**Product:** a self-driving delivery robot with a locked cabin, for hospitals.

**Who and why**
- Public hospitals, buying by tender, want medicines, samples and files carried between wards without a porter.
- Their own technicians maintain it, with hand tools.

**What it must do**
- Carry 30 kg in at least 100 litres, including a 400 × 300 × 220 mm container.
- Open only to the person it is sent to. Stay locked without power; staff can then open it with a key.
- Keep a walking pace of 1 m/s, and run 8 hours on a charge.
- Climb ramps of 1 in 12 and cross 10 mm lift sills, fully loaded.
- Move straight sideways to the wall when a bed comes past.

**Where it must fit**
- Lift doors 800 mm wide; turn round inside a lift car 1,100 mm wide.
- Top surface no higher than 1,200 mm, so that staff see over it. Controls may stand 40 mm above that.
- Our wall charger: two sprung contacts, 50 mm apart, 250 mm above the floor, reaching out 80 mm.
- Empty mass 70 kg, so that a few people can lift it clear.

**Safety and care**
- Protection of people to ISO 3691-4, with a stop control in reach from every side.
- Staff can push a stopped robot away, even with a flat battery.
- A litre spilled in the cabin must not reach the electronics.
- A faulty wheel drive is changed within an hour.

**Business**
- 100 robots a year.
- Sale price under €25,000; one-off tooling under €40,000 in all.
- We build light machines in small series. Two fitters assemble them, and no steel mould would pay for itself.

---

**Sideways, and over a sill**

The bed in the corridor decides the drive. Two driven wheels with castors would be cheapest, but cannot move straight sideways. Mecanum wheels can, yet a 200 mm one rolls sideways on rollers of about 30 mm, and a 10 mm sill is two thirds of such a roller's radius. So I take four 200 mm hub motors, each steered through ±90°. It is the dear choice, and I must save elsewhere.

I reckon with 80 kg empty and 110 kg laden, or 270 N a wheel. A 1 in 12 ramp asks 110 × 9.81 × 0.083 = 90 N, or 2.2 N·m a wheel; the motors give 6.5 rated. At a 10 mm sill one wheel needs 270 N × 44 mm = 12 N·m about the edge. Its own 10 N·m peak and the push of the wheel behind, 100 N × 90 mm = 9 N·m, cover that.

Four wheels on a stiff frame would rock, so each gets a spring of 19.2 N/mm. The payload lowers the body by 30 × 9.81 / 4 / 19.2 = 3.8 mm. Of 17 mm of upward travel 13 remain, enough for the sill even if the body does not rise. Each wheel slides on two hardened 12 mm rods, with the damper inside the spring. The rods stand 60 mm beside the wheel's centre, which presses 270 × 60 / 55.5 = 292 N on each level of bushes. At a friction of 0.1 that costs 58 N, a fifth of the wheel load. I accept it, because it keeps the tyre exactly under its steering axis.

That has two benefits. The footprint stays 520 × 480 mm at any steering angle, and turning a standing wheel takes little: even with all the load at the tyre's edge, 0.8 × 270 N × 28 mm = 6 N·m. A 100 W servo, 20:1 gearbox and 61:23 gears give 12 N·m rated. A servo on the steering axis itself would save the gears but block the hub motor's cable. So the servo stands 63 mm aside, and the cable climbs through a 16 mm bore in the kingpin. Two angular contact bearings carry the pin. A sideways skid, doubled for knocks, is 430 N at the floor, 264 mm below the lower bearing; the 25 mm hollow pin sees 113,500 / 1,277 = 89 MPa, where C45 yields at about 305. The sharp shoulder under that bearing isn't in the sum: its radius and fatigue have still to be worked out.

**One scanner that sees all round**

A lidar on the roof would stand 86 mm above the 1,200 mm surface, where only 40 are allowed, and would look over low obstacles. Two at opposite corners would double the dearest sensor, against the price aim. So one lidar sits in an open waist, about 570 mm up, between base and cabin. Four posts carry the cabin past it, in fins that point at the lidar. Each fin, 28 mm wide at 442 mm, hides 3.6°, so the four hide about 15°.

The price is sway. The posts are 30 × 15 mm aluminium bar, 355 mm long, unbraced, between a 4 mm deck and a 5 mm floor. I estimate 10 mm of movement when the laden robot takes a 15 mm step at full speed. The upper cone's hole is therefore 148 mm round a 122 mm lidar, 13 clear all round.

**The locked cabin**

The cabin is a box of 1 mm aluminium walls, 577 × 526 × 372 mm inside, with a side door. The hatch is 380 × 348 mm between its lining bars; lock and door stay reduce it to about 352 × 335, still enough for the container end-on. A sprung bolt locks without power, and a motor draws it. A key under the bumper pulls it by cable. A friction stay holds the door where it is left. The sill is 12 mm high, and with sealed joints the floor holds about 3.4 litres when level. A gasketed cover in that floor gives access to the cabin's circuit board.

**Touching people**

A hollow sensing edge runs round the bumper and can give 15 mm before the hard trim meets the obstacle. At a creep of 0.08 m/s a stop takes 2 mm to switch, 8 in 100 ms of delay and 2 of braking: 12 in all. Down a 1 in 12 ramp it gains speed before the brakes grip, and takes 2 + 12 + 160² / (2 × 640) = 34 mm. That is a miss: it needs a deeper edge, or stronger and quicker brakes. The robot creeps within 0.3 m of anything, and whenever it moves sideways or backward. Edge and stop buttons act on a safety relay that cuts the drives through two contactors, and spring brakes in the hubs close. Their 4 × 4 N·m give 160 N, or 1.5 m/s² laden. I estimate that it tips at nearly 4. A push button frees the brakes, and with a flat pack a lever on each hub does.

**Shapes that need no steel moulds**

Injection moulds for covers this large would eat the tooling budget several times over. The body's sides are straight in height, so shells and cabin skin are laser-cut 3 mm ABS with the corners bent hot over a form. Only the double-curved covers are vacuum formed: two trims, belly pan, two cones, cap and top panel, seven tools in all. The fins' covers, with their hollow blends, are sintered nylon.

The chassis is a 3 mm steel plate stiffened by welded box tubes, because all loads meet there. Most of the rest is 5052 sheet and 6061 bar, to hold the mass down. Most steering parts are milled or turned. Motors, gearboxes, bearings, dampers, lock, battery and sensors are bought.

**Power and cables**

The pack is 25.9 V and 45 Ah, low between the wheels. At an estimated mean of 128 W, 90% of its 1,165 Wh lasts 8.2 hours. The main current runs in 16 mm² wire through an 80 A fuse. Each hub cable has a 128 mm loop at the wheel, where full droop takes 105, and then about 550 mm of free length through the kingpin, so that 90° of steering twists it gently. The cabin's power climbs one rear post, together with the leads of the two buttons on top; depth cameras, screen, radio and the key's cable use the others. The two lower stop buttons are wired in series with the top one.

The charging contacts are copper, 36 mm tall and centred 253 mm up, so the charger meets them empty or laden.

**Building and mending it**

The fitters wire the open base from above, then bolt on the waist. Each wheel corner is built and run on the bench as one module. It enters from below and hangs on six screws. To change one, a technician puts the robot on a stand, slides off that end's lower shell, unplugs the leads, takes out the wheel and lowers the module. Cabin and waist stay on.

**Check against the brief**

- Payload 30 kg: to be tested. In a 4 mm cabin floor I estimate 150 MPa at the posts, of 193 at yield. That is too close, so the floor is 5 mm thick, for 150 × (4/5)² = 96 MPa and 1 kg more. The waist deck, 4 mm of the same alloy, holds the posts' feet and may see much the same 150 MPa. That must be worked out before release, and the deck thickened if it is so.
- Volume and container: met, 113 litres.
- Access, lock and key: provided; the code entry is to be tested.
- Speed: met, 115 rpm gives 1.2 m/s.
- Eight hours: missed with the scanner that ISO 3691-4 calls for below, until the pack is larger. Without it the sum gives 8.2 hours, to be tested.
- Ramp: met on torque. After a power cut downhill the spring brakes keep only 70 N in hand, or 0.64 m/s², and in the 100 ms before they grip the robot gains 0.08 m/s. So a stop from 1.2 m/s would take about 1.4 m. Where the computer's inertial sensor reports a descent, the controller therefore keeps to 1 m/s, which stops in 0.1 + 1.08² / (2 × 0.64) = 1 m, to be measured fully loaded.
- Sill: torque and travel suffice; to be tested.
- Sideways travel: met, but only at the creep of 0.08 m/s, so half a metre takes 6 s.
- Lift door: met, 756 mm wide, 22 to spare each side. It creeps from 0.3 m before the door until it is through, which takes some 14 s.
- Lift car: met, it turns within 991 mm.
- Height: missed by 3 mm. The surface is drawn at 1,200 mm, but its screw heads stand 3 above it, and nothing is left for tolerances; the body must become lower by both. The stop button stands 26 above the surface, of 40 allowed.
- Mass: missed. The springs carry 4 × 157 N, or 64 kg, and wheels and sliders add about 16: some 80 kg. Four steered corners cost that, and scanner and larger pack come on top. Will four people do for lifting it, at over 20 kg each?
- ISO 3691-4: missed. Above creep speed the robot relies on lidar and cameras that carry no safety rating. A safety-rated laser scanner at the front, looking beyond the downhill stop as measured, and a rated speed check must act on the safety relay. At creep speed the edge is too shallow for a stop downhill, and needs the change named above. Eight hours allow 0.9 × 1,165 / 8 = 131 W, 3 more than now; the scanner draws more than that, so the pack must grow.
- Stop control: met for people who stand; it is on the top panel, at most 460 mm in from the bumper's sides and ends. From a wheelchair: to be tested; 1,226 mm up is probably too high when seated, so two more buttons sit 950 mm up at opposite corners of the cabin, front right and rear left, 168 mm in from the bumper's side. Their heads end 22 mm short of the sensing edge, so that a wall does not press them.
- Pushing it away: provided, while the button is held. With a flat pack, four levers under the body must be worked first; to be tested.
- Charger: met. The contacts are 50 mm apart, reach from 235 to 271 mm up, 4 lower when laden, and lie 43 behind the sensing edge, where the charger reaches 80.
- Spill: to be tested on the level. Nose down on a 1 in 12 ramp the floor holds only about 0.9 litres, so the sill must be higher, or its overflow be led clear of the electronics.
- Wheel drive within an hour, with hand tools: to be tested.
- Price and tooling: not costed; every part and tool has yet to be priced. The single lidar, hot-bent shells and vacuum tools serve them.

One more weak spot: the 9 mm gap between upper trim and shell collects dirt and needs wiping out. It should get a strip that closes it, which isn't in the model yet.

The model that follows has no safety-rated scanner, rated speed check or larger pack yet. The scanner's place in the front shell, the way both act on the relay, and the pack's size by the scanner's draw have still to be worked out. They hold up its release, and so do the other changes and open sums named above, and the answer on lifting.

design.py (build123d, millimetres) builds the pieces and their assembly, and ends with product, the parts list, where each made piece names the folder of its shop programs. Its other words: bodies: what moves as one, the first standing still; joins: how the copies of a body hold; joints: a tree, each at 0 in the pose drawn; stops: copies that meet at the end of a range; loops: pins that close a linkage; couples: gears, screws, belts and cables; rolls: how it runs on the floor; springs: their two ends; cables: drawn only; order: each copy with the way it comes from, and how far; show: about six seconds of the product at work; along: threaded on before the wire is fixed; carries: the load of its use; yearly: how many are made in a year; spec: the ratings, loads, sizes and flows of such a product; drives: what moves each axis; tools: tool points with their payload. Part 1 of 4:

FILE: design.py
"""Courier robot: four steered and sprung hub motors, a lidar in an open waist, a locked cabin."""
import functools
import math

from build123d import *


# ---------------------------------------------------------------- body
HEIGHT = 1200
BODY_W, BODY_R = 660, 90
BODY_L = 710
SEAM = 1.5
SKIN_T = 3  # hot-bent ABS
WALL = 2.4  # ABS sheet after forming
DRAFT = 3  # the grey bands lean in so that they leave the tool
BASE_Z, BASE_T = 199.5, 2.5
CHASSIS_Z, CHASSIS_T = 272, 3
DECK_Z, DECK_T = 394, 4
FLOOR_Z, FLOOR_T = 753, 5
ROOF_Z, ROOF_T = 1130, 1.2
BASE_TOP, CHASSIS_TOP, DECK_TOP = BASE_Z + BASE_T, CHASSIS_Z + CHASSIS_T, DECK_Z + DECK_T
FLOOR_TOP, ROOF_TOP = FLOOR_Z + FLOOR_T, ROOF_Z + ROOF_T
PLATE_INSET = 5
PITCH = {3: 0.5, 4: 0.7, 5: 0.8, 6: 1, 8: 1.25}
CLEAR = {3: 3.4, 4: 4.5, 5: 5.5, 6: 6.6, 8: 9}
CLINCH_HOLE = {3: 4.2, 4: 5.4, 5: 6.4, 6: 8.7}
PILOT = 3.3  # for 4.2 screws in plastic
CLEAT_FLOAT = 1.5  # covers are screwed through slots, which take up their scatter and their growth in heat
LEAD_IN = 0.5
PRESS = 0.03  # holes for pressed dowels are reamed this much under size
PANEL_HOLE, PANEL_NOTCH = 22.3, (3.2, 24.1)  # IEC 60947-5-1 panel mounting and its key notch
GROMMET_HOLE = 14


def pair(x, y):
    return [(-x, y), (x, y)]


def quad(x, y):
    return pair(x, -y) + pair(x, y)


def polar(r, degrees):
    return (r * math.cos(math.radians(degrees)), r * math.sin(math.radians(degrees)))


def shifted(points, by):
    return [(x + by[0], y + by[1]) for x, y in points]


def level(points, z):
    return [(x, y, z) for x, y in points]


def outline(off):
    """Width, length and corner radius of the body's plan, grown by off."""
    return (BODY_W + 2 * off, BODY_L + 2 * off, BODY_R + off)


def band(height):
    return (*outline(-height * math.tan(math.radians(DRAFT))), height)


# ---------------------------------------------------------------- corner module: x points inboard from the kingpin
TRACK = 520
WHEELBASE = 480
KINGPINS = quad(TRACK / 2, WHEELBASE / 2)
STEER, STEER_STOP, DROOP, BUMP = 90, 95, 7, 17  # the spring still presses at full droop; past BUMP, the bump rings have 6 to give before anything else meets
TYRE_R, TYRE_W, RIM_R, HUB_R, HUB_HALF = 100, 56, 68, 57, 39
AXLE_D, AXLE_FLATS, AXLE_END = 16, 14, 78
HUB_CABLE_D, HUB_PLUG_D = 8, 15
LEG_X, LEG_T, LEG_W, LEG_R = 60, 32, 80, 6
ROD_D, ROD_THREAD = 12, 14
SOCKET_D = ROD_D + 0.03
RODS = [(0, -27), (0, 27)]
AXLE_BLOCK_Z, AXLE_BLOCK_H, SOCKET_DEPTH = 93.5, 29.5, 24  # deep over the axle, so that the clamp leaves the rods parallel
AXLE_BLOCK_TOP = AXLE_BLOCK_Z + AXLE_BLOCK_H
AXLE_SLOT_W, AXLE_SLOT_H = AXLE_D + 0.1, TYRE_R + AXLE_FLATS / 2 - AXLE_BLOCK_Z
CLAMP_W, CLAMP_T, CLAMP_THREAD = 42, 10, 12
CLAMP_SCREWS = quad(9, 13.5)  # tightened crosswise to 4.5 N m
CLAMP_Z = TYRE_R - AXLE_FLATS / 2 - CLAMP_T
GUIDE_Z, GUIDE_H = 148, 77
BUSH_SEAT, BUSH_L, BUSH_SUNK = 14, 15, 0.5  # ISO 3547 wrapped bush in 14 H7; a sill puts 6 MPa on it
BUSH_D = BUSH_SEAT + PRESS  # it is sold over size, and takes its running clearance in the bore
WIPER_D, WIPER_W = 18, 5
WIPER_SEAT = WIPER_W + BUSH_SUNK
SPRING_D, SPRING_WIRE, SPRING_COILS, SPRING_FREE = 25, 3.5, 8, 73.2  # 19.2 N/mm: carries the empty robot as drawn, and 30 kg lower it by 3.8
SPRING_BORE, SPRING_DEPTH, SPRING_SEAT_D, SPRING_SEAT = 27, 38, 26, 2
SPRING_Z = AXLE_BLOCK_TOP - SPRING_SEAT
SPRING_L = GUIDE_Z + SPRING_DEPTH - SPRING_Z
DAMPER_D, DAMPER_L, DAMPER_ROD_D, DAMPER_FOOT = 14, 68, 5, (9, 12)  # inside the spring
DAMPER_M, DAMPER_PITCH, DAMPER_THREAD, DAMPER_TAP, DAMPER_FOOT_THREAD = 16, 1.5, 14, 18, 9
DAMPER_COLLAR, DAMPER_SEAT, DAMPER_SCREW_SEAT, DAMPER_FOOT_SEAT = (19, 4), (20, 4.5), (9, 2.5), (9.5, 6)  # across, high
DAMPER_Z, DAMPER_SCREW_Z = GUIDE_Z + GUIDE_H - DAMPER_SEAT[1], AXLE_BLOCK_Z + AXLE_SLOT_H + DAMPER_SCREW_SEAT[1]
BUMP_D, BUMP_T, RING_BORE = 24, GUIDE_Z - AXLE_BLOCK_TOP - BUMP, ROD_D + 0.5
LEG_PLUG_Z, LEG_PLUG_OUT, LEG_PLUG_EAR, LEG_PLUG_SCREW_Z = 182, 11, -15.5, 192
LEG_PLUG_SCREW, LEG_PLUG_THREAD = (LEG_T / 2, LEG_PLUG_EAR, LEG_PLUG_SCREW_Z - GUIDE_Z), 8
DROOP_D, DROOP_T, WASHER_T = 18, 2, 1.6
DROOP_POCKET, DROOP_FLOOR, ROD_HOLE = 21, 2, 13
ARM_Z, ARM_T = GUIDE_Z + GUIDE_H, 14
ARM_SCREWS, ARM_THREAD = quad(10, 13.5), 14
ARM_HALF = [(-50, 13), (-17, 35), (30, LEG_W / 2), (LEG_X + LEG_T / 2, LEG_W / 2)]
ARM_RECESS, GROOVE_W, GROOVE_DEPTH, GROOVE_FROM = 2, 10, 11, -8
GROOVE_Z = ARM_Z + ARM_T - GROOVE_DEPTH + GROOVE_W / 2 - 0.5
ROD_Z, ROD_TOP = AXLE_BLOCK_TOP - SOCKET_DEPTH, ARM_Z + DROOP_FLOOR + DROOP_T + DROOP
KINGPIN_Z = ARM_Z + ARM_T - ARM_RECESS
KINGPIN_D, KINGPIN_BORE, KINGPIN_L, KINGPIN_MOUTH = 25, 16, 119, 32  # the bore passes the plug of the hub motor's cable
FLANGE_D, FLANGE_T, LAND_D, STUB_D = 56, 10, 32, 20
FLANGE_SCREWS = [polar(21, 45 + 90 * k) for k in range(4)]
FLANGE_DOWEL, DOWEL_D = (-21, 0), 5
BEARING_D, BEARING_W, INNER_RING_D, RING_SPACER = 47, 12, 35, 12  # 7005
BEARING_SEAT = BEARING_D - 0.02  # N7
OUTER_SPACER_D, INNER_SPACER_D, INNER_SPACER_BORE = BEARING_D - 0.1, 32, KINGPIN_D + 0.1  # equally long, so that the nut sets the pair's preload
BEARING_Z = KINGPIN_Z + 21
UPPER_BEARING_Z = BEARING_Z + BEARING_W + RING_SPACER
GEAR_Z = UPPER_BEARING_Z + BEARING_W
HOUSING_Z, HOUSING_H, BARREL_D, LIP_D = BEARING_Z - 10, 49, 60, 41
MOUNT_W, MOUNT_T, MOUNT_R, MOUNT_GAP = 100, 13, 10, 0.5  # the housing's square pad is the module's pilot in the chassis plate
EAR_T, EAR_HALF = 8, [(-MOUNT_W / 2, 52), (-32, 70), (MOUNT_W / 2, 70)]  # the flange under the chassis plate
EAR_SCREWS = [(x, y) for y in (-61, 61) for x in (-22, 9, 40)]
MOUNT_Z = CHASSIS_Z - EAR_T
MOUNT_TOP = MOUNT_Z + MOUNT_T
MOUNT_SCREWS = quad(40, 40)
SPIGOT_D, SPIGOT_L, SPIGOT_SEAT, SPIGOT_CLEAR = 10.97, 2, 2.5, 11.5  # the spacers' spigots set the gears' centres within 0.12
FITTED_D, FITTED, UNFITTED = 11, MOUNT_SCREWS[::3], MOUNT_SCREWS[1:3]
CIRCLIP_T, CIRCLIP_GROOVE_D, CIRCLIP_GROOVE_W = 1.75, 49.5, 1.85  # DIN 472, 47
SEAL_W = 7
STOP_D, STOP_L, STOP_R, STOP_DEPTH = 8, 28, 39, 10
STOP_ANGLE = 180 - STEER_STOP - 2 * math.degrees(math.asin(STOP_D / 2 / STOP_R))
FIXED_STOPS = [polar(STOP_R, -STOP_ANGLE), polar(STOP_R, STOP_ANGLE)]
MODULE, GEAR_TEETH, PINION_TEETH, BACKLASH = 1.5, 61, 23, 0.1  # the pinion passes the servo's pilot bore
MOTOR_X = MODULE * (GEAR_TEETH + PINION_TEETH) / 2
GEAR_HUB_D, GEAR_HUB_H, GEAR_FACE = 34, 10, 12
GEAR_HOLES, GEAR_HOLE_D = [polar(29, 30 + 60 * k) for k in range(6)], 18
KEY_W, KEY_H, KEY_L, KEYSEAT, KEYWAY = 6, 4, 14, 2.5, 14.2  # DIN 6885-3
KEY_Z = GEAR_Z + 3.5 + KEY_L / 2
NUT_Z, NUT_H, NUT_PITCH = GEAR_Z + GEAR_HUB_H + GEAR_FACE, 7, 1.5  # KM5
RELIEF_D, RELIEF_W = 22.7, 3
PINION_Z, PINION_FACE, PINION_H, PINION_HUB_D = GEAR_Z + GEAR_HUB_H - 1, 14, 24, 24
SHAFT_D, SHAFT_KEY, SHAFT_KEYWAY, SET_SCREW_Z = 12, 4, 7.8, 19
MOTOR_PLATE_Z, MOTOR_PLATE_T, MOTOR_PILOT = GEAR_Z + 32, 8, 38.1
PASS_GAP = 1.5  # round the motor plate, as the module drops out through the chassis plate
PILOT_BORE, MOTOR_FLANGE = MOTOR_PILOT + 0.04, 8
MOTOR_Z = MOTOR_PLATE_Z + MOTOR_PLATE_T
MOTOR_SCREWS = quad(23.57, 23.57)  # NEMA 23 face
GEARBOX_D, GEARBOX_H, MOTOR_W, MOTOR_H = 52, 52, 57, 60
SPACER_D, SPACER_BORE, SPACER_L = 16, 8.5, MOTOR_PLATE_Z - MOUNT_TOP
ENCODER_D, ENCODER_H, COLLAR_D, COLLAR_H = 44, 14, 32, 7.5
COLLAR_SCREW_Z = ENCODER_H + COLLAR_H / 2 + 0.5
ENCODER_SCREWS = [(0, -27), (0, 27)]

# ---------------------------------------------------------------- chassis
TUBE, TUBE_WALL, WELD_LAND = 20, 1.5, 5
RAIL_X, RAIL_L, CROSS_Y, CROSS_L = 120, 600, 148, 620
POST_D, POST_THREAD = 14, 16  # hangers and deck columns
HANGERS = quad(178, 330) + quad(292, 110)
COLUMNS = quad(245, 322) + quad(305, 172)
HANGER_L, COLUMN_L = CHASSIS_Z - BASE_TOP, DECK_Z - CHASSIS_TOP
DRIVER_Y, DRIVER_SIZE = 240, (97, 150, 31)
DRIVER_SCREWS = quad(30, 70)
DRIVERS = [(0, -DRIVER_Y), (0, DRIVER_Y)]
DRIVER_HOLES = [p for at in DRIVERS for p in shifted(DRIVER_SCREWS, at)]
TRAY_MOUNTS, MOUNT_H, TRAY_T = quad(230, 108), 10, 2
TRAY_Z = CHASSIS_TOP + MOUNT_H
TRAY_TOP = TRAY_Z + TRAY_T
COMPUTER_AT, COMPUTER_SIZE, COMPUTER_SCREWS = (-190, 0), (170, 130, 52), quad(50, 50)
RELAY_AT, RELAY_SIZE, RELAY_SCREWS = (-20, 70), (90, 70, 23), pair(35, 0)
CONTACTORS, CONTACTOR_SCREWS, CONTACTOR_STUD = [(68, 82), (68, 28)], [(0, -16), (0, 16)], 12
RESISTOR_AT, RESISTOR_SCREWS = (10, 5), pair(10, 0)
CHARGER_AT, CHARGER_SIZE, CHARGER_SCREWS = (-48, 5), (32, 28, 26), pair(10, 0)  # the precharge relay
CHOPPER_AT, CHOPPER_SIZE, CHOPPER_SCREWS, CHOPPER_PLUG_X = (170, 92), (100, 46, 36), quad(42, 15), 40
STANDOFF_H, BOARD_T, BOARD_R, BOARD_SCREW_HOLE = 10, 1.6, 3, 3.2
POWER_AT, POWER_SIZE, POWER_SCREWS = (195, -10), (170, 140), quad(80, 65) + [(0, -65), (0, 65)]
CONTROL_AT, CONTROL_SIZE, CONTROL_SCREWS = (0, -65), (110, 80), quad(50, 35)
BOARD_Z = TRAY_Z + STANDOFF_H
POWER_PLUGS = {"plus": (-68, 30), "to contactors": (-54, 50), "from contactors": (-10, 52), "minus": (-10, -10),
               "front driver": (-24, 10), "rear driver": (4, 10), **{f"servo {k + 1}": (27 + 14 * k, 10) for k in range(4)},
               "dock": (-70, -26), "sense": (-30, -20), "push": (-68, -44), "front brakes": (-68, -56), "rear brakes": (-56, -62),
               "computer": (-28, -54), "relay": (28, -54), "control": (40, -54), "cabin": (60, -54), "chopper": (64, 57)}
DRIVE_EDGE, FUSE_PEG_D = 33, 2.4  # the row of the drives' fuses, and the pegs of the two large holders
FUSE_PEGS = [(POWER_PLUGS[name][0], DRIVE_EDGE) for name in ("front driver", "rear driver")]
CONTROL_PLUGS = {"supply": (-34, 31), "bus 1": (-12, 31), "bus 2": (8, 31), "stop": (30, 31), "link": (-47, 0),
                 "pack": (-34, -31), "sense": (-19, -31), "reset": (-2, -31), "run": (17, -31), "fan": (34, -31), "precharge": (47, -16), "back-off": (47, -3),
                 "sonar 1": (-34, -31), "sonar 2": (-17, -31), "sonar 3": (0, -31), "lock": (17, -31), "light": (34, -31)}

# ---------------------------------------------------------------- skirt
BUMPER, EDGE_OUT, EDGE_Z, EDGE_H = 33, 48, 200, 14  # the edge switches after 2 and gives 15, until the trims meet what it has met
RIB_OUT, RIB_T, RIB_END = 24, 4, 4  # round the base plate's rim, behind the edge
EDGE_T, EDGE_TOP = EDGE_OUT - RIB_OUT, EDGE_Z + EDGE_H / 2
SHELL_Z, LOWER_TRIM_Z = EDGE_TOP + 1, EDGE_TOP - EDGE_H - 0.5  # each lower shell slides off over the edge, with its half of the upper trim
UPPER_TRIM = [(*outline(BUMPER), 0), (*outline(BUMPER - 0.3), 5), (*outline(20), 20)]
LOWER_TRIM = [(*outline(BUMPER), 0), (*outline(BUMPER - 0.3), 4), (*outline(29), 15)]
UPPER_TRIM_GAP, LOWER_TRIM_GAP = 9, 16
RIB_Z = LOWER_TRIM_Z - LOWER_TRIM[-1][3] + WALL
BOSS_SIZE = (16, 48, 12)  # cemented between shell and upper trim
BOSS_Z = SHELL_Z + UPPER_TRIM[-1][3] - WALL - BOSS_SIZE[2]
SHELL_PAD = (16, 8, SHELL_Z - BASE_TOP)  # under each cleat of the lower shells
WELL_R, WELL_OUT, TYRE_WELL_R = 102, 53, 68  # room for the leg inboard and the tyre outboard; the whole module passes
PAN_W, PAN_L, PAN_R, PAN_H, PAN_RIM, PAN_BLEND = 292, 610, 30, 64, 16, 12
PAN = [(PAN_W, PAN_L, PAN_R, 0), (PAN_W - 8, PAN_L - 20, PAN_R - 4, PAN_H)]
PAN_SCREWS = quad(PAN_W / 2 + 8, 90) + [(0, -PAN_L / 2 - 8), (0, PAN_L / 2 + 8)]
BATTERY_SIZE, BATTERY_Z = (170, 260, 80), 146
PAD_SIZE, PADS, STRAP_W, STRAP_T, STRAPS = (18, 240, 2), pair(72, 0), 25, 1.5, pair(25, 0)
CRADLE_T, CRADLE_HALF, CRADLE_FLANGE, CRADLE_L = 2, 87, 114, BATTERY_SIZE[1]
CRADLE_SCREWS = quad(104, 100)
FUSE_AT, FUSE_SCREWS, FUSE_LEAD = (0, 215), pair(24, 0), (95, 215)
FAN_AT, FAN_W, FAN_H, FAN_SCREWS = (-225, 0), 80, 25, quad(35.75, 35.75)
SPEAKER_AT, SPEAKER_SCREWS = (205, 0), [(0, -38), (0, 38)]
VENT_SIZE, BASE_BREAK = (58, 4.5), 0.3  # the base plate's vents, wheel wells and windows have their edges broken
SWITCH_AT, RELEASE_AT, PANEL_UNIT_L = (272, 62), (272, -82), 40  # reached from under the bumper
SWITCH_SIZE, SWITCH_HOLE, SWITCH_SCREWS = (52, 52, 48), 34, quad(19, 19)
DOCK_W, DOCK_T, DOCK_H, DOCK_NOSE = 96, 26, 73, 44
DOCK_Y = BODY_L / 2 + 1 - DOCK_T
DOCK_SCREWS = pair(32, DOCK_Y + 8)
CONTACT_SIZE, CONTACT_SUNK, CONTACT_SCREW, CONTACT_THREAD = (28, 12, 36), 8, 10, 8  # tall, so that the dock meets them at any load
CONTACTS = pair(25, DOCK_H - DOCK_NOSE / 2)
CONTACT_SCREWS = [(x, z + s * CONTACT_SCREW) for x, z in CONTACTS for s in (-1, 1)]
CONTACT_Y = DOCK_Y + DOCK_T - CONTACT_SUNK
TERMINAL_WINDOW = (20, 10)  # behind each contact: a screw clamps the lead's angled ring lug straight onto the copper

# ---------------------------------------------------------------- cleats bonded inside the shells
CLEAT_W, CLEAT_H, CLEAT_L, CLEAT_HOLE = 24, 16, 22, 14
CLEAT_X, CLEAT_Y = BODY_W / 2 - SKIN_T - CLEAT_HOLE, BODY_L / 2 - SKIN_T - CLEAT_HOLE
SHELL_CLEATS = pair(100, -CLEAT_Y) + pair(CLEAT_X, -60) + pair(100, CLEAT_Y) + pair(CLEAT_X, 60)
TRIM_BOSSES = pair(190, -CLEAT_Y) + pair(CLEAT_X, -60) + pair(CLEAT_X, -230)
TRIM_BOSSES += [(x, -y) for x, y in TRIM_BOSSES]
BAND_CLEATS = pair(CLEAT_X, 0) + quad(CLEAT_X, 125) + quad(120, CLEAT_Y)
UPPER_CLEATS = quad(120, CLEAT_Y) + [(-CLEAT_X, 0)]  # none under the door
SILL_CLEATS = pair(170, CLEAT_Y) + [(-CLEAT_X, -150), (-CLEAT_X, 150), (CLEAT_X, -249), (CLEAT_X, 249)]
FRONT_CLEATS, FRONT_LIFT, LIFT_D = pair(60, -CLEAT_Y) + pair(180, -CLEAT_Y), 12, 9  # on spacers, above the light strip
EAVE_CLEATS = SILL_CLEATS + pair(170, -CLEAT_Y)
REST_W, REST_PILOT = 48, 16  # under the deck at each band cleat, behind the lower shells' top edge
SEAM_SCREWS, SEAM_SCREW_Z = (-14, 14), DECK_Z - CLEAT_H / 2

# ---------------------------------------------------------------- waist
LOWER_CONE_Z, UPPER_CONE_Z = 395, FLOOR_TOP
TIP = (178, 178, 85)
LOWER_CONE = [band(0), band(42), (*outline(-11), 52), (*TIP, 152)]
UPPER_CONE = [band(0), band(36), (*outline(-9), 42), (*TIP, 160)]  # tip up, as it is formed
LIDAR_D, LIDAR_Z, LIDAR_H = 122, 528, 86
LOWER_LIDAR_HOLE, UPPER_LIDAR_HOLE = 126, 148  # the upper cone sways with the cabin, and stays clear of the lidar
COLLAR_SEAL_D, COLLAR_SEAL_BORE, COLLAR_SEAL_T = 146, LIDAR_D - 2.5, 3  # stretched over the lidar
LIDAR_SCREWS, LIDAR_PINS = quad(28, 28), [(0, -40), (0, 40)]
PEDESTAL_T, PEDESTAL_HALF, PEDESTAL_FOOT, PEDESTAL_L = 2, 72, 100, 100
PEDESTAL_SCREWS = quad(90, 35)
BAY_HALF = [(285, 62), (285, 140), (234, 195), (234, 225), (274, 225), (274, 255), (234, 255), (234, 280), (200, 305)]  # openings in the deck for servos and cables
PILLAR_ANGLE, PILLAR_IN, PILLAR_OUT, PILLAR_THIN, PILLAR_THICK = 46.5, 302, 442, 14, 28
PILLAR_WALL, PILLAR_GAP = 1.6, 0.4
PILLAR_BLEND, PILLAR_LIP = (4, 9), 1.6  # the blend into the cones at the inner and the outer edge, and the lip that it ends in
PILLAR_TURNS = [PILLAR_ANGLE, 180 + PILLAR_ANGLE, -PILLAR_ANGLE, 180 - PILLAR_ANGLE]
POST_R, POST_SECTION, POST_L, POST_PITCH, POST_TAP = 411, (30, 15), FLOOR_Z - DECK_TOP, 16, 20
POST_SCREWS = [polar(POST_R + s * POST_PITCH / 2, turn) for turn in PILLAR_TURNS for s in (-1, 1)]
TRUNK_R, POST_WINDOW_R, POST_WINDOW = 375, 398, (66, 18, 3.5)
CAMERA_Z = 418
SLOT_X, SLOT_Y, SLOT_SIZE, SLOT_WINDOW_T, SLOT_CLEATS = 91, 272, (64, 24), 2, pair(50, 0)
SONAR_Z, SONAR_D, SONAR_L, SONAR_TURN = 741, 18, 22, 28

# ---------------------------------------------------------------- cabin
SKIN_Z, SKIN_H = FLOOR_TOP + SEAM, ROOF_Z - FLOOR_TOP - 2 * SEAM
LIGHT_H, LIGHT_TURN = 10, 38
SHEET_T, FLANGE, FLANGE_HOLE, RELIEF = 1, 20, 12, (1.5, 2.5)  # walls of the hold
HOLD_H, HOLD_HALF, HOLD_BACK, HOLD_FRONT, HOLD_JAMB = ROOF_Z - FLOOR_TOP, 263, -280, 297, 324
END_WALL_X, END_WALL_L = (HOLD_BACK + HOLD_JAMB) / 2, HOLD_JAMB - HOLD_BACK
END_FLANGE, SIDE_FLANGE, END_SCREW, SIDE_SCREW = 470, 340, 200, 140
WALL_SCREWS = shifted(quad(END_SCREW, HOLD_HALF + FLANGE_HOLE), (END_WALL_X, 0)) + [(HOLD_BACK - FLANGE_HOLE, y) for y in (-SIDE_SCREW, SIDE_SCREW)]
JAMB_T, JAMB_W, JAMB_THREAD = 20, 12, 12  # jambs, sill and header line the hatch, and the sheet's edge lies back between them and the gasket
HATCH_W, HATCH_H, HATCH_R, HATCH_BACK, GASKET_W = 380, HOLD_H - 2 * JAMB_W, 2, 1, 10
HATCH_Y, HATCH_Z = -10, FLOOR_TOP + HOLD_H / 2
JAMB_X, HEADER_Z = HOLD_FRONT - JAMB_T / 2, ROOF_Z - JAMB_W
JAMBS = [(JAMB_X, HATCH_Y + s * (HATCH_W + JAMB_W) / 2) for s in (-1, 1)]
BAR_SCREWS, BAR_THREAD = [(0, y) for y in (-150, -50, 50, 150)], 8
DOOR_HALF, DOOR_GAP, HINGE_GAP, DOOR_OPEN = 229, 3, 6, 100  # the door is in the +x side
STILE_T, HINGE_STILE_W, LOCK_STILE_W = 20, 25, 15
STILE_X, STILE_EDGE = BODY_W / 2 - SKIN_T - STILE_T / 2, DOOR_HALF - 3
PIVOT, PIVOT_D, PIVOT_L, PIVOT_DEPTH, PIVOT_BUSH_D = (STILE_X, STILE_EDGE - STILE_T / 2), 6, 20, 12, 8
PIVOT_BORE_DEPTH, PIVOT_BUSH_L = PIVOT_DEPTH + 5, 3
STILE_Z = FLOOR_TOP + 1
STILE_L = SKIN_Z + SKIN_H - STILE_Z
DOOR_PANEL_X = STILE_X - STILE_T / 2 - SHEET_T
GASKET_T = DOOR_PANEL_X - HOLD_FRONT - SHEET_T  # 12 thick when free
LOCK_Z, LOCK_SIZE, BOLT_W, BOLT_STROKE = 836, (26, 28, 66), 10, 10
LOCK_X, LOCK_Y, LOCK_SCREW_Z = JAMB_X, HATCH_Y - HATCH_W / 2 + LOCK_SIZE[1] / 2, (LOCK_Z + 6, LOCK_Z + 26)
CONDUIT_D, CONDUIT_WALL, CONDUIT_HOLE, CONDUIT_Z = 14, 1, 14.1, FLOOR_Z - 2
STRIKER_Z, STRIKER_T, STRIKER_W = LOCK_Z + LOCK_SIZE[2] + 3, 3, 20
DOOR_SCREW_Y, DOOR_SCREW_Z, DOOR_THREAD = 218.5, (800, 1090), 11
DOOR_RAIL_H, DOOR_RAIL_Z = 10, (1088, STRIKER_Z + 15)
DOOR_RAIL_Y = (LOCK_STILE_W - STILE_EDGE + 0.3, STILE_EDGE - HINGE_STILE_W - 0.3)
STRIKER_SCREW_Y, TRACK_SCREW_Y = (LOCK_Y - 4.5, LOCK_Y + 4.5), (-120, -20, 80)
PULL_AT, PULL_SIZE = (-165, 990), (30, 90)
STAY_AT, STAY_L, STAY_W, STAY_T, STAY_PIN = (267, 90), 220, 18, 8, 8  # under the header, out of the load's way
STAY_Z = HEADER_Z - WASHER_T - STAY_T
STAY_BLOCK, STAY_BLOCK_SCREWS, STAY_BLOCK_THREAD = (20, 40, JAMB_W), (-13, 13), 12
SLOT_LINE_X, TRACK_T, SHIM_T, SLIDER_L = 287, 3, 1, 8
TRACK_Z = STAY_Z - WASHER_T - TRACK_T


def stay_slider(angle):
    """Where the stay's pin lies along the door, as y of the shut door."""
    pivot = Vector(PIVOT) + (Vector(STAY_AT) - Vector(PIVOT)).rotate(Axis.Z, -angle)
    return pivot.Y - math.sqrt(STAY_L ** 2 - (SLOT_LINE_X - pivot.X) ** 2)


SLIDER_SHUT, SLIDER_OPEN = stay_slider(0), stay_slider(DOOR_OPEN)
STOP_AT, PUSH_AT, BUTTON_L = (0, 55), (70, 55), 28  # on top, in reach from every side
LOW_STOP_X, LOW_STOP_Z = 210, 950  # front right and rear left, for people who sit
FLOOR_LEADS = {"stop": (200, 298), "light": (215, -332), "top": (-60, 312)}
COVER_AT, COVER_OPENING, COVER_LAP, COVER_T = (0, -70), (200, 170, 15), 18, 2  # way to the cabin board, cameras and sonars
COVER_GASKET_T = 1
COVER_X, COVER_Y = [(size + COVER_LAP) / 2 for size in COVER_OPENING[:2]]
COVER_SCREWS = quad(COVER_X - 1, COVER_Y - 1) + pair(COVER_X, 0) + [(0, -COVER_Y), (0, COVER_Y)]
TOP_SPACER = 55
CAP_H = ROOF_T + TOP_SPACER + WALL
CAP = [band(0), band(30), (526, 592, 62, CAP_H)]
CAP_HOLE, CAP_SCREWS = (400, 460, 30), quad(222, 150) + [(0, -252), (0, 252)]
PANEL_Z = ROOF_Z + CAP_H
PANEL, PANEL_WALL = [(512, 578, 56, 0), (502, 568, 51, HEIGHT - PANEL_Z)], 2.8
PANEL_POSTS = quad(185, 210) + shifted(pair(35, 0), STOP_AT)  # two of them take the stop button's blow and pull to the roof
PANEL_POST_D, PANEL_POST_L, PANEL_POST_THREAD, PANEL_SCREW_HOLE = 10, HEIGHT - PANEL_WALL - ROOF_TOP, 13, 5.5
NYLON_T = 0.8
VISOR_SIZE, VISOR_Y = (240, 20, 2), 307
SCREEN_AT, SCREEN_SIZE, SCREEN_SCREWS = (0, -70), (280, 180), quad(37.5, 37.5)  # 11.6 inch, VESA 75
BEAM_W, BEAM_WALL, BEAM_L, BEAM_OUT = 20, 1.5, 600, 43  # angles either side of the screen's spacers
STOP_BEAM_Y = STOP_AT[1] + PANEL_POST_D / 2 + 1
RADIO_AT, ANTENNAS = (0, 200), pair(150, 200)

UP, DOWN, RIGHT, LEFT, REAR, FRONT = (0, 0, 1), (0, 0, -1), (1, 0, 0), (-1, 0, 0), (0, 1, 0), (0, -1, 0)
ON = (Align.CENTER, Align.CENTER, Align.MIN)
UNDER = (Align.CENTER, Align.CENTER, Align.MAX)
CUT = Mode.SUBTRACT
FLIP = Rot(0, 180, 0)
CENTRE = [(0, 0)]


# ================================================================ features
def facing(spot, way):
    return Plane(tuple(spot), z_dir=way).location


def drill(spots, d, depth, way=DOWN):
    with Locations(*[facing(spot, way) for spot in spots]):
        Cylinder(d / 2, depth, align=ON, mode=CUT)


def sink(spots, d, mouth, way=DOWN):
    """A 90 degree cone from the mouth down to the hole."""
    with Locations(*[facing(spot, way) for spot in spots]):
        Cone(mouth / 2, d / 2, (mouth - d) / 2, align=ON, mode=CUT)


def bore(spots, d, depth, way=DOWN):
    drill(spots, d, depth, way)
    sink(spots, d, d + 2 * LEAD_IN, way)


def tap(spots, m, depth, way=DOWN):
    """A blind thread, its core hole three pitches deeper."""
    drill(spots, m, depth, way)
    drill(spots, m - PITCH[m], depth + 3 * PITCH[m], way)


def holes(points, d):
    with Locations(*points):
        Circle(d / 2, mode=CUT)


def windows(points, w, h, r):
    with Locations(*points):
        RectangleRounded(w, h, r, mode=CUT)


def slots(points):
    """For the screws of a cover, each along the wall beside it."""
    with Locations(*[Pos(x, y) * Rot(0, 0, 0 if abs(y) >= CLEAT_Y else 90) for x, y in points]):
        SlotCenterToCenter(2 * CLEAT_FLOAT, CLEAR[4], mode=CUT)


def turned(profile):
    """The half section through (radius, z) points."""
    with BuildSketch(Plane.XZ) as half:
        Polygon(*profile, align=None)
    return half.sketch


def folded(path, t, plane=Plane.XZ):
    """The section of a sheet t thick that lies left of path, bent at a radius of t."""
    points = [Vector(p) for p in path]
    lefts = [(b - a).normalized().rotate(Axis.Z, 90) for a, b in zip(points, points[1:])]
    other = [p + (a + b) * (t / (1 + a.dot(b))) for p, a, b in zip(points, lefts[:1] + lefts, lefts + lefts[-1:])]
    with BuildSketch(plane) as section:
        with BuildLine():
            Polyline(*points, *other[::-1], close=True)
        make_face()
        for p, q, a, b in zip(points[1:], other[1:], lefts, lefts[1:]):
            outer, inner = (p, q) if a.cross(b).Z > 0 else (q, p)
            fillet(section.vertices().sort_by_distance(inner)[0], t)
            fillet(section.vertices().sort_by_distance(outer)[0], 2 * t)
    return section.sketch


def inside(rows, wall):
    """The rows of a formed shell's inner face, which is the tool's."""
    runs = [Vector((b[0] + b[1] - a[0] - a[1]) / 4, b[3] - a[3]).normalized() for a, b in zip(rows, rows[1:])]
    normals = [run.rotate(Axis.Z, 90) for run in runs] + [Vector(0, -1)]
    steps = [Vector(wall / normals[0].X, 0)] + [(a + b) * (wall / (1 + a.dot(b))) for a, b in zip(normals, normals[1:])]
    return [(w + 2 * s.X, l + 2 * s.X, r + s.X, z + s.Y) for (w, l, r, z), s in zip(rows, steps)]


def plug(rows, radius):
    """A solid through rounded rectangles (width, length, corner, z), its creases blended."""
    with BuildPart() as solid:
        for w, l, r, z in rows:
            with BuildSketch(Plane.XY.offset(z)):
                RectangleRounded(w, l, r)
        loft(ruled=True)
        fillet([e for e in solid.edges() if abs((e @ 0).Z - (e @ 1).Z) < 1e-3 and (e @ 0).Z > rows[0][3] + 0.1], radius)
    return solid.part


BLEND, PANEL_BLEND = 6, 5


def shell(rows, wall=WALL, blend=BLEND):
    add(plug(rows, blend))
    add(plug(inside(rows, wall), blend - wall), mode=CUT)


def slope(rows, x, y):
    """The plane of a shell's last sloping front face, its origin y in front of the middle."""
    (_, l0, _, z0), (_, l1, _, z1) = rows[-2:]
    rise = (z1 - z0) / ((l0 - l1) / 2)
    return Plane((x, -y, z0 + (l0 / 2 - y) * rise), x_dir=RIGHT, z_dir=(0, -rise, 1))


def on_band(height, turn=0):
    """The plane on a band's front face, or turned round its front corner."""
    w, l, r, z = band(height)
    out = Vector(*polar(1, turn - 90))
    centre = Vector(math.copysign(w / 2 - r, turn) if turn else 0, r - l / 2, z)
    return Plane(centre + out * r, z_dir=out + Vector(0, 0, math.tan(math.radians(DRAFT))))


def teeth(count):
    """The outline of a 20 degree involute wheel, a tooth on +x."""
    pitch, angle = MODULE * count / 2, math.radians(20)
    base, root, tip = pitch * math.cos(angle), pitch - 1.25 * MODULE, pitch + MODULE

    def half(r):
        at = math.acos(min(base / r, 1))
        return math.degrees((math.pi * MODULE - 2 * BACKLASH) / 4 / pitch + math.tan(angle) - angle - math.tan(at) + at)

    flank = [(root, half(root) + math.degrees(0.2 * MODULE / root))] + [(r, half(r)) for r in (root + (tip - root) * f for f in (0.1, 0.25, 0.5, 0.75, 1))]
    with BuildSketch() as wheel:
        with BuildLine():
            for k in range(count):
                turn, step = 360 * k / count, 360 / count
                Spline(*[polar(r, turn - a) for r, a in flank])
                ThreePointArc(polar(tip, turn - half(tip)), polar(tip, turn), polar(tip, turn + half(tip)))
                Spline(*[polar(r, turn + a) for r, a in flank[::-1]])
                ThreePointArc(polar(root, turn + flank[0][1]), polar(root, turn + step / 2), polar(root, turn + step - flank[0][1]))
        make_face()
    return wheel.sketch


# ================================================================ standard parts
def screw(d, length, head, key):
    with BuildPart() as part:
        tip = min(0.12 * d, 0.6)
        revolve(turned([(0, -length), (d / 2 - tip, -length), (d / 2, tip - length), *head, (0, head[-1][1])]), Axis.Z)
        with BuildSketch(Plane.XY.offset(head[-1][1])):
            RegularPolygon(key / 2, 6, major_radius=False)
        extrude(amount=-0.4 * d, mode=CUT)
    return part.part


def cap_screw(d, length):
    r = {3: 5.5, 4: 7, 5: 8.5, 6: 10, 8: 13}[d] / 2
    return screw(d, length, [(d / 2, 0), (r, 0), (r, 0.9 * d), (r - 0.1 * d, d)], {3: 2.5, 4: 3, 5: 4, 6: 5, 8: 6}[d])


def button_screw(d, length):
    r, h = {3: 5.7, 4: 7.6, 5: 9.5, 6: 10.5}[d] / 2, 0.55 * d
    return screw(d, length, [(d / 2, 0), (r, 0), (r, 0.15 * h), (0.9 * r, 0.4 * h), (0.48 * r, h)], {3: 2, 4: 2.5, 5: 3, 6: 4}[d])


def countersunk_screw(d, length):
    return screw(d, length, [(d / 2, -0.62 * d), (1.12 * d, 0)], {4: 2.5, 6: 4}[d])


def low_head_screw(length):
    return screw(6, length, [(3, 0), (5, 0), (5, 1.2), (4.7, 1.5)], 3)


def tapping_screw(length):
    return screw(4.2, length, [(2.1, 0), (4, 0), (4, 2), (2.6, 3.5)], 2.5)


def set_screw(d, length):
    return screw(d, length, [(d / 2, 0)], d / 2)


def dowel(d, length):
    with BuildPart() as part:
        Cylinder(d / 2, length, align=ON)
        chamfer(part.edges().filter_by(GeomType.CIRCLE), d / 10)
    return part.part


def ring(outer, inner, height):
    with BuildPart() as part:
        Cylinder(outer / 2, height, align=ON)
        Hole(inner / 2)
    return part.part


def clinch_nut(m):
    with BuildPart() as part:
        across, high = {4: (7.9, 2), 5: (8.7, 2), 6: (11, 4)}[m]
        Cylinder(across / 2, high, align=ON)
        Cylinder(CLINCH_HOLE[m] / 2, 0.9, align=UNDER)
        Hole(m / 2)
    return part.part


def grommet(sheet):  # its lower lip is drawn as a barb
    with BuildPart() as part:
        r = GROMMET_HOLE / 2
        revolve(turned([(r - 2, -1.5), (r, -1.5), (r + 0.6, 0), (r, 0), (r, sheet), (r + 2, sheet), (r + 2, sheet + 1.5), (r - 2, sheet + 1.5)]), Axis.Z)
    return part.part


def make_kingpin_grommet():
    with BuildPart() as part:
        r, lip = KINGPIN_BORE / 2, STUB_D / 2 - 0.5
        revolve(turned([(r - 2, -8), (r, -8), (r, 0), (lip, 0), (lip, 2), (r - 0.5, 2), (r - 2, 0.5)]), Axis.Z)
    return part.part


def make_blind_standoff():
    with BuildPart() as part:
        Cylinder(CLINCH_HOLE[3] / 2, STANDOFF_H, align=ON)
        drill([(0, 0, STANDOFF_H)], 3, 6.5)
    return part.part


def make_panel_nut():
    with BuildPart() as part:
        with BuildSketch():
            RegularPolygon(13, 6, major_radius=False)
            holes(CENTRE, 22)
        extrude(amount=5)
    return part.part


def make_top_spacer(stud):
    with BuildPart() as part:
        with BuildSketch():
            RegularPolygon(3.5, 6, major_radius=False)
        extrude(amount=TOP_SPACER)
        if stud:
            Cylinder(2, 6, align=UNDER)
        else:
            drill([(0, 0, 0)], 4, 10, UP)
        drill([(0, 0, TOP_SPACER)], 4, 10)
    return part.part


def make_rubber_mount():
    with BuildPart() as part:
        Cylinder(7.5, MOUNT_H, align=ON)
        Cylinder(2, 6, align=UNDER)
        drill([(0, 0, MOUNT_H)], 4, 5)
    return part.part


def make_pivot_bush():
    with BuildPart() as part:
        Cylinder(6, 1, align=ON)
        Cylinder(PIVOT_BUSH_D / 2, PIVOT_BUSH_L, align=UNDER)
        Hole(PIVOT_D / 2 + 0.025)
    return part.part


# ================================================================ wheel and suspension
def make_tyre():
    with BuildPart() as part:
        with BuildSketch() as section:
            with Locations((0, (TYRE_R + RIM_R) / 2)):
                Rectangle(TYRE_W, TYRE_R - RIM_R)
            fillet(section.vertices().group_by(Axis.Y)[-1], 14)
            with Locations(*pair(8, TYRE_R)):
                Circle(1.8, mode=CUT)
        revolve(axis=Axis.X)
    return part.part


def make_hub_rotor():
    with BuildPart() as part:
        with BuildSketch():
            side = TYRE_W / 2
            Polygon((-side, 0), (-24, 0), (-24, 60), (24, 60), (24, 10.03), (HUB_HALF, 10.03), (HUB_HALF, HUB_R - 9), (HUB_HALF - 4, HUB_R),
                    (side, HUB_R + 2), (side, RIM_R), (-side, RIM_R), align=None)
        revolve(axis=Axis.X)
    return part.part


def make_hub_cover():
    with BuildPart() as part:
        with BuildSketch():
            Polygon((-HUB_HALF - 3, 0), (-TYRE_W / 2, 0), (-TYRE_W / 2, HUB_R + 2), (-HUB_HALF + 1, HUB_R), (-HUB_HALF - 3, HUB_R - 14), align=None)
        revolve(axis=Axis.X)
        drill([(-HUB_HALF - 3, *polar(HUB_R - 7, 60 * k)) for k in range(6)], 8, 7, RIGHT)
    return part.part


def make_hub_stator():
    shoulder = LEG_X - LEG_T / 2
    with BuildPart() as part:
        with BuildSketch():
            Polygon((-23.9, 0), (AXLE_END, 0), (AXLE_END, AXLE_D / 2 - 0.5), (AXLE_END - 0.5, AXLE_D / 2), (shoulder, AXLE_D / 2), (shoulder, 10),
                    (23.9, 10), (23.9, 59.5), (-23.9, 59.5), align=None)
        revolve(axis=Axis.X)
        with Locations(*[(shoulder, 0, s * (AXLE_FLATS / 2 + 2)) for s in (-1, 1)]):
            Box(AXLE_END, AXLE_D, 4, align=(Align.MIN, Align.CENTER, Align.CENTER), mode=CUT)
        drill([(AXLE_END, 0, 0)], HUB_CABLE_D + 1, 6, LEFT)
        with BuildSketch(Plane.YZ.offset(HUB_HALF + 1)):  # the brake's release lever is drawn fixed
            SlotCenterPoint((-28, 0), (-56, 0), 14)
        extrude(amount=3)
        with Locations(facing((shoulder - 1, -56, 0), RIGHT)):
            Cylinder(5, 14, align=ON)
    return part.part


def make_axle_block():
    with BuildPart() as part:
        with BuildSketch():
            RectangleRounded(LEG_T, LEG_W, LEG_R)
        extrude(amount=AXLE_BLOCK_H)
        with BuildSketch(Plane.YZ):
            half = AXLE_SLOT_W / 2
            Polygon((-half - LEAD_IN, 0), (half + LEAD_IN, 0), (half, LEAD_IN), (half, AXLE_SLOT_H), (-half, AXLE_SLOT_H), (-half, LEAD_IN), align=None)
        extrude(amount=LEG_T, both=True, mode=CUT)
        bore(level(RODS, AXLE_BLOCK_H), SOCKET_D, SOCKET_DEPTH)
        drill([(0, 0, AXLE_BLOCK_H)], SPRING_SEAT_D, SPRING_SEAT)
        drill([(0, 0, AXLE_BLOCK_H - SPRING_SEAT)], *DAMPER_FOOT_SEAT)
        drill(level(RODS, 0), CLEAR[6], AXLE_BLOCK_H, UP)
        drill([(0, 0, 0)], CLEAR[4], AXLE_BLOCK_H, UP)
        drill([(0, 0, AXLE_SLOT_H)], *DAMPER_SCREW_SEAT, UP)
        tap(level(CLAMP_SCREWS, 0), 5, CLAMP_THREAD, UP)
    return part.part


def make_axle_clamp():
    with BuildPart() as part:
        with BuildSketch():
            RectangleRounded(LEG_T, CLAMP_W, 4)
            holes(CLAMP_SCREWS, CLEAR[5])
        extrude(amount=CLAMP_T)
    return part.part


def tapped_bar(d, length, depth, m=6):
    with BuildPart() as part:
        Cylinder(d / 2, length, align=ON)
        chamfer(part.edges().filter_by(GeomType.CIRCLE), LEAD_IN)
        tap([(0, 0, length)], m, depth)
        tap([(0, 0, 0)], m, depth, UP)
    return part.part


def make_guide_rod():
    return tapped_bar(ROD_D, ROD_TOP - ROD_Z, ROD_THREAD)


def make_spring():
    return ring(SPRING_D, SPRING_D - 2 * SPRING_WIRE, SPRING_L)


def make_damper_case():  # screwed into the guide block from above
    tube, thread, collar = DAMPER_D / 2, DAMPER_M / 2, DAMPER_COLLAR[0] / 2
    with BuildPart() as part:
        revolve(turned([(0, -DAMPER_L), (tube - LEAD_IN, -DAMPER_L), (tube, LEAD_IN - DAMPER_L), (tube, -DAMPER_THREAD), (thread, 1 - DAMPER_THREAD),
                        (thread, 0), (collar, 0), (collar, DAMPER_COLLAR[1]), (0, DAMPER_COLLAR[1])]), Axis.Z)
        with BuildSketch(Plane.XY.offset(DAMPER_COLLAR[1])):
            RegularPolygon(4, 6, major_radius=False)
        extrude(amount=-DAMPER_COLLAR[1], mode=CUT)
        drill([(0, 0, -DAMPER_L)], DAMPER_ROD_D + 0.04, DAMPER_L - DAMPER_THREAD, UP)
    return part.part


def make_damper_rod():
    with BuildPart() as part:
        Cylinder(DAMPER_FOOT[0] / 2, DAMPER_FOOT[1], align=ON)
        Cylinder(DAMPER_ROD_D / 2, SPRING_L, align=ON)
        drill([(0, 0, 0)], 4, DAMPER_FOOT_THREAD, UP)
    return part.part


def make_droop_ring():
    return ring(DROOP_D, RING_BORE, DROOP_T)


def make_bump_ring():
    return ring(BUMP_D, RING_BORE, BUMP_T)


def make_guide_block():
    with BuildPart() as part:
        with BuildSketch():
            RectangleRounded(LEG_T, LEG_W, LEG_R)
        extrude(amount=GUIDE_H)
        bore(level(RODS, GUIDE_H), BUSH_SEAT, GUIDE_H)
        bore(level(RODS, 0), WIPER_D, WIPER_SEAT, UP)
        sink(level(RODS, WIPER_SEAT), BUSH_SEAT, BUSH_SEAT + 2 * LEAD_IN, UP)
        bore([(0, 0, 0)], SPRING_BORE, SPRING_DEPTH, UP)
        drill([(0, 0, GUIDE_H)], DAMPER_M - DAMPER_PITCH, GUIDE_H)
        drill([(0, 0, GUIDE_H)], DAMPER_M, DAMPER_SEAT[1] + DAMPER_TAP)
        drill([(0, 0, GUIDE_H)], *DAMPER_SEAT)
        tap(level(ARM_SCREWS, GUIDE_H), 6, ARM_THREAD)
        tap([LEG_PLUG_SCREW], 4, LEG_PLUG_THREAD, LEFT)
    return part.part

def make_leg_plug():  # an elbow that grips the hub motor's lead, and parts it when a wheel is changed
    r, top, screw_z = HUB_PLUG_D / 2, GROOVE_Z - LEG_PLUG_Z, LEG_PLUG_SCREW_Z - LEG_PLUG_Z
    with BuildPart() as part:
        with Locations((LEG_PLUG_OUT, 0)):
            Cylinder(r, top + r, align=ON)
        with Locations(facing((0.5, 0, top), RIGHT)):
            Cylinder(r - 1, LEG_PLUG_OUT, align=ON)
        with BuildSketch(Plane.XY.offset(screw_z)):
            Polygon((0, 3), (0, LEG_PLUG_EAR - 6), (2, LEG_PLUG_EAR - 6), (2, -3), (LEG_PLUG_OUT, -3), (LEG_PLUG_OUT, 3), align=None)
        extrude(amount=6, both=True)
        drill([(0, LEG_PLUG_EAR, screw_z)], CLEAR[4], 2, RIGHT)
    return part.part


# ================================================================ steering
def make_steering_arm():
    with BuildPart() as part:
        with BuildSketch() as plan:
            Polygon(*[(x, -y) for x, y in ARM_HALF], *ARM_HALF[::-1], align=None)
            fillet(plan.vertices(), LEG_R)
        extrude(amount=ARM_T)
        bore([(0, 0, ARM_T)], FLANGE_D, ARM_RECESS)
        with BuildSketch(Plane.XY.offset(ARM_T)):  # way for the hub motor's cable
            SlotCenterPoint((LEG_X, 0), (GROOVE_FROM + GROOVE_W / 2, 0), GROOVE_W)
        extrude(amount=-GROOVE_DEPTH, mode=CUT)
        drill(level(shifted(RODS, (LEG_X, 0)), ARM_T), DROOP_POCKET, ARM_T - DROOP_FLOOR)
        drill(level(shifted(RODS, (LEG_X, 0)), ARM_T), ROD_HOLE, ARM_T)
        drill(level(shifted(ARM_SCREWS, (LEG_X, 0)) + FLANGE_SCREWS, ARM_T), CLEAR[6], ARM_T)
        sink(level(FLANGE_SCREWS, 0), CLEAR[6], 2.24 * 6, UP)
        drill([(*FLANGE_DOWEL, ARM_T)], DOWEL_D - PRESS, ARM_T)
        bore([(-STOP_R, 0, ARM_T)], STOP_D - PRESS, ARM_T)
    return part.part


def kingpin_profile():
    """From the encoder stub down to the flange."""
    seat, nut, c = BEARING_Z - KINGPIN_Z, NUT_Z - KINGPIN_Z, LEAD_IN
    stub, shank, land, flange = STUB_D / 2, KINGPIN_D / 2, LAND_D / 2, FLANGE_D / 2 - 0.02
    return [(stub - c, KINGPIN_L), (stub, KINGPIN_L - c), (stub, nut + NUT_H + 2), (shank - 1, nut + NUT_H + 2), (shank, nut + NUT_H + 1), (shank, seat),
            (land - c, seat), (land, seat - 1), (land, FLANGE_T), (flange - c, FLANGE_T), (flange, FLANGE_T - c), (flange, c), (flange - c, 0)]


RELIEF_Z = NUT_Z - KINGPIN_Z - RELIEF_W - 0.5


def make_kingpin():
    with BuildPart() as part:
        revolve(turned([(0, KINGPIN_L), *kingpin_profile(), (0, 0)]), Axis.Z)
        bore([(0, 0, KINGPIN_L)], KINGPIN_BORE, KINGPIN_L)
        sink([(0, 0, 0)], KINGPIN_BORE, KINGPIN_MOUTH, UP)
        with Locations((0, 0, RELIEF_Z)):
            add(ring(LAND_D, RELIEF_D, RELIEF_W), mode=CUT)
        with BuildSketch(Plane.YZ.offset(KINGPIN_D / 2 - KEYSEAT)):
            with Locations((0, KEY_Z - KINGPIN_Z)):
                SlotOverall(KEY_L, KEY_W, rotation=90)
        extrude(amount=KEY_H, mode=CUT)
        drill(level(FLANGE_SCREWS, 0), 6, FLANGE_T, UP)
        drill([(*FLANGE_DOWEL, 0)], DOWEL_D, FLANGE_T, UP)
    return part.part


def make_key():
    with BuildPart() as part:
        with BuildSketch(Plane.YZ):
            SlotOverall(KEY_L, KEY_W, rotation=90)
        extrude(amount=KEY_H)
    return part.part


def make_lock_nut():
    with BuildPart() as part:
        revolve(turned([(KINGPIN_D / 2, 0), (16, 0), (19, 1.7), (19, NUT_H), (KINGPIN_D / 2, NUT_H)]), Axis.Z)
        with PolarLocations(19, 4):
            Box(4, 5, NUT_H, align=ON, mode=CUT)
    return part.part


def make_steering_housing():
    under, seat = MOUNT_Z - HOUSING_Z, GEAR_Z - HOUSING_Z
    with BuildPart() as part:
        with BuildSketch(Plane.XY.offset(under)):
            RectangleRounded(MOUNT_W, MOUNT_W, MOUNT_R)
        extrude(amount=MOUNT_T)
        chamfer(part.edges().group_by(Axis.Z)[-1], LEAD_IN)
        with BuildSketch(Plane.XY.offset(under)) as flange:
            Polygon(*[(x, -y) for x, y in EAR_HALF], *EAR_HALF[::-1], align=None)
            fillet(flange.vertices(), MOUNT_R)
        extrude(amount=EAR_T)
        Cylinder(BARREL_D / 2, HOUSING_H, align=ON)
        ends = part.edges().group_by(Axis.Z)
        chamfer(ends[0] + ends[-1], LEAD_IN)
        drill(level(MOUNT_SCREWS, under), 8, MOUNT_T, UP)
        drill(level(FIXED_STOPS, under), STOP_D - PRESS, MOUNT_T, UP)
        drill(level(EAR_SCREWS, under), CLEAR[6], EAR_T, UP)
        sink(level(EAR_SCREWS, under), CLEAR[6], 2.24 * 6, UP)
        drill(level(FITTED, under + MOUNT_T), FITTED_D, SPIGOT_SEAT)
        drill(level(UNFITTED, under + MOUNT_T), SPIGOT_CLEAR, SPIGOT_SEAT)
        bore([(0, 0, 0)], BEARING_SEAT, seat, UP)
        drill([(0, 0, 0)], LIP_D, HOUSING_H, UP)
        drill([(0, 0, BEARING_Z - HOUSING_Z)], CIRCLIP_GROOVE_D, CIRCLIP_GROOVE_W)
    return part.part


def spacer(outer, inner, length):
    with BuildPart() as part:
        Cylinder(outer / 2, length, align=ON)
        chamfer(part.edges().filter_by(GeomType.CIRCLE), LEAD_IN)
        Hole(inner / 2)
    return part.part


def make_bearing_spacer():
    return spacer(OUTER_SPACER_D, LIP_D, RING_SPACER)


def make_inner_spacer():
    return spacer(INNER_SPACER_D, INNER_SPACER_BORE, RING_SPACER)


def make_circlip():
    with BuildPart() as part:
        with BuildSketch():
            Circle(CIRCLIP_GROOVE_D / 2)
            holes([(-0.8, 0)], LIP_D + 1)
            with Locations((-CIRCLIP_GROOVE_D / 2, 0)):
                Rectangle(14, 12, mode=CUT)
        extrude(amount=-CIRCLIP_T)
    return part.part


def make_steering_gear():
    top = GEAR_HUB_H + GEAR_FACE
    with BuildPart() as part:
        Cylinder(GEAR_HUB_D / 2, GEAR_HUB_H, align=ON)
        extrude(Pos(0, 0, GEAR_HUB_H) * teeth(GEAR_TEETH), GEAR_FACE, dir=UP)
        bore([(0, 0, 0)], KINGPIN_D, top, UP)
        Box(KEYWAY, KEY_W, top, align=(Align.MIN, Align.CENTER, Align.MIN), mode=CUT)
        drill(level(GEAR_HOLES, top), GEAR_HOLE_D, GEAR_FACE)
    return part.part


def make_steering_pinion():
    with BuildPart() as part:
        Cylinder(PINION_HUB_D / 2, PINION_H, align=ON)
        extrude(teeth(PINION_TEETH), PINION_FACE, dir=UP)
        bore([(0, 0, PINION_H)], SHAFT_D, PINION_H)
        Box(SHAFT_KEYWAY, SHAFT_KEY, PINION_H, align=(Align.MIN, Align.CENTER, Align.MIN), mode=CUT)
        drill([(0, 0, SET_SCREW_Z)], 4, PINION_HUB_D, LEFT)
    return part.part


def module_plan(grow=0):
    """The motor plate's outline, which covers all of a module that stands above the chassis plate."""
    half, seat = MOUNT_W / 2 + MOUNT_GAP - PASS_GAP + grow, MOTOR_W / 2 + 4 + grow
    with BuildSketch() as plan:
        Polygon((-half, -half), (half, -half), (MOTOR_X + seat, -seat), (MOTOR_X + seat, seat), (half, half), (-half, half), align=None)
        fillet(plan.vertices(), MOUNT_R + MOUNT_GAP - PASS_GAP + grow)
    return plan.sketch


def make_motor_plate():
    plan = module_plan()
    with BuildPart() as part:
        with BuildSketch():
            add(plan)
            holes(CENTRE, STUB_D + 8)
            holes([(MOTOR_X, 0)], PILOT_BORE)
            holes(MOUNT_SCREWS, CLEAR[8])
            holes(shifted(MOTOR_SCREWS, (MOTOR_X, 0)), 5)
            holes(ENCODER_SCREWS, 3)
        extrude(amount=MOTOR_PLATE_T)
        drill(level(FITTED, 0), FITTED_D, SPIGOT_SEAT, UP)
        drill(level(UNFITTED, 0), SPIGOT_CLEAR, SPIGOT_SEAT, UP)
    return part.part


def spacer_end():
    """From a spigot's tip to the body, z 0 at the shoulder."""
    r, c = SPIGOT_D / 2, 0.3
    return [(r - c, SPIGOT_L), (r, SPIGOT_L - c), (r, 0), (SPACER_D / 2 - c, 0), (SPACER_D / 2, -c)]


def make_motor_spacer():
    """Its lower spigot stands in the housing; its upper one places the motor plate."""
    lower, upper = [(r, -z) for r, z in spacer_end()], [(r, SPACER_L + z) for r, z in spacer_end()]
    with BuildPart() as part:
        revolve(turned([(SPACER_BORE / 2, lower[0][1]), *lower, *upper[::-1], (SPACER_BORE / 2, upper[0][1])]), Axis.Z)
    return part.part


SERVO_SOCKET = GEARBOX_H + 38


def make_servo_case():
    with BuildPart() as part:
        Cylinder(MOTOR_PILOT / 2, 3, align=UNDER)
        Cylinder(GEARBOX_D / 2, GEARBOX_H, align=ON)
        with BuildSketch():
            RectangleRounded(MOTOR_W, MOTOR_W, 4)
        extrude(amount=MOTOR_FLANGE)
        with BuildSketch(Plane.XY.offset(GEARBOX_H)):
            Rectangle(MOTOR_W, MOTOR_W)
            windows(quad(MOTOR_W / 2, MOTOR_W / 2), 20, 20, 5)
        extrude(amount=MOTOR_H)
        with Locations((MOTOR_W / 2, 0, SERVO_SOCKET)):
            Box(8, 20, 12)
        drill([(0, 0, -3)], SHAFT_D + 0.04, 23, UP)
        drill(level(MOTOR_SCREWS, 0), CLEAR[5], MOTOR_FLANGE, UP)
    return part.part


def make_servo_shaft():
    with BuildPart() as part:
        with Locations((0, 0, -30)):
            Cylinder(SHAFT_D / 2 - 0.01, 49.9, align=ON)
        chamfer(part.edges().sort_by(Axis.Z)[0], LEAD_IN)
        with BuildSketch(Plane.YZ):
            with Locations((0, -18)):
                SlotOverall(20, SHAFT_KEY, rotation=90)
        extrude(amount=SHAFT_KEYWAY - 0.3)
    return part.part


def make_encoder_case():
    with BuildPart() as part:
        with BuildSketch():
            SlotCenterToCenter(2 * ENCODER_SCREWS[1][1], 10, rotation=90)
            holes(ENCODER_SCREWS, CLEAR[3])
        extrude(amount=3)
        Cylinder(ENCODER_D / 2, ENCODER_H, align=ON)
        Hole(STUB_D / 2 + 3.05)
    return part.part


def make_encoder_rotor():
    with BuildPart() as part:
        bore_r, top = STUB_D / 2 + 0.01, ENCODER_H + 0.5 + COLLAR_H
        revolve(turned([(bore_r, 0.5), (STUB_D / 2 + 3, 0.5), (STUB_D / 2 + 3, top - COLLAR_H), (COLLAR_D / 2, top - COLLAR_H), (COLLAR_D / 2, top), (bore_r, top)]), Axis.Z)
        drill([(0, 0, COLLAR_SCREW_Z)], 4, COLLAR_D, LEFT)
    return part.part


# ================================================================ chassis
CORNERS = [Pos(x, y) * Rot(0, 0, 0 if x < 0 else 180) for x, y in KINGPINS]
MODULE_NUTS = [tuple((corner * Pos(at)).position)[:2] for corner in CORNERS for at in EAR_SCREWS]
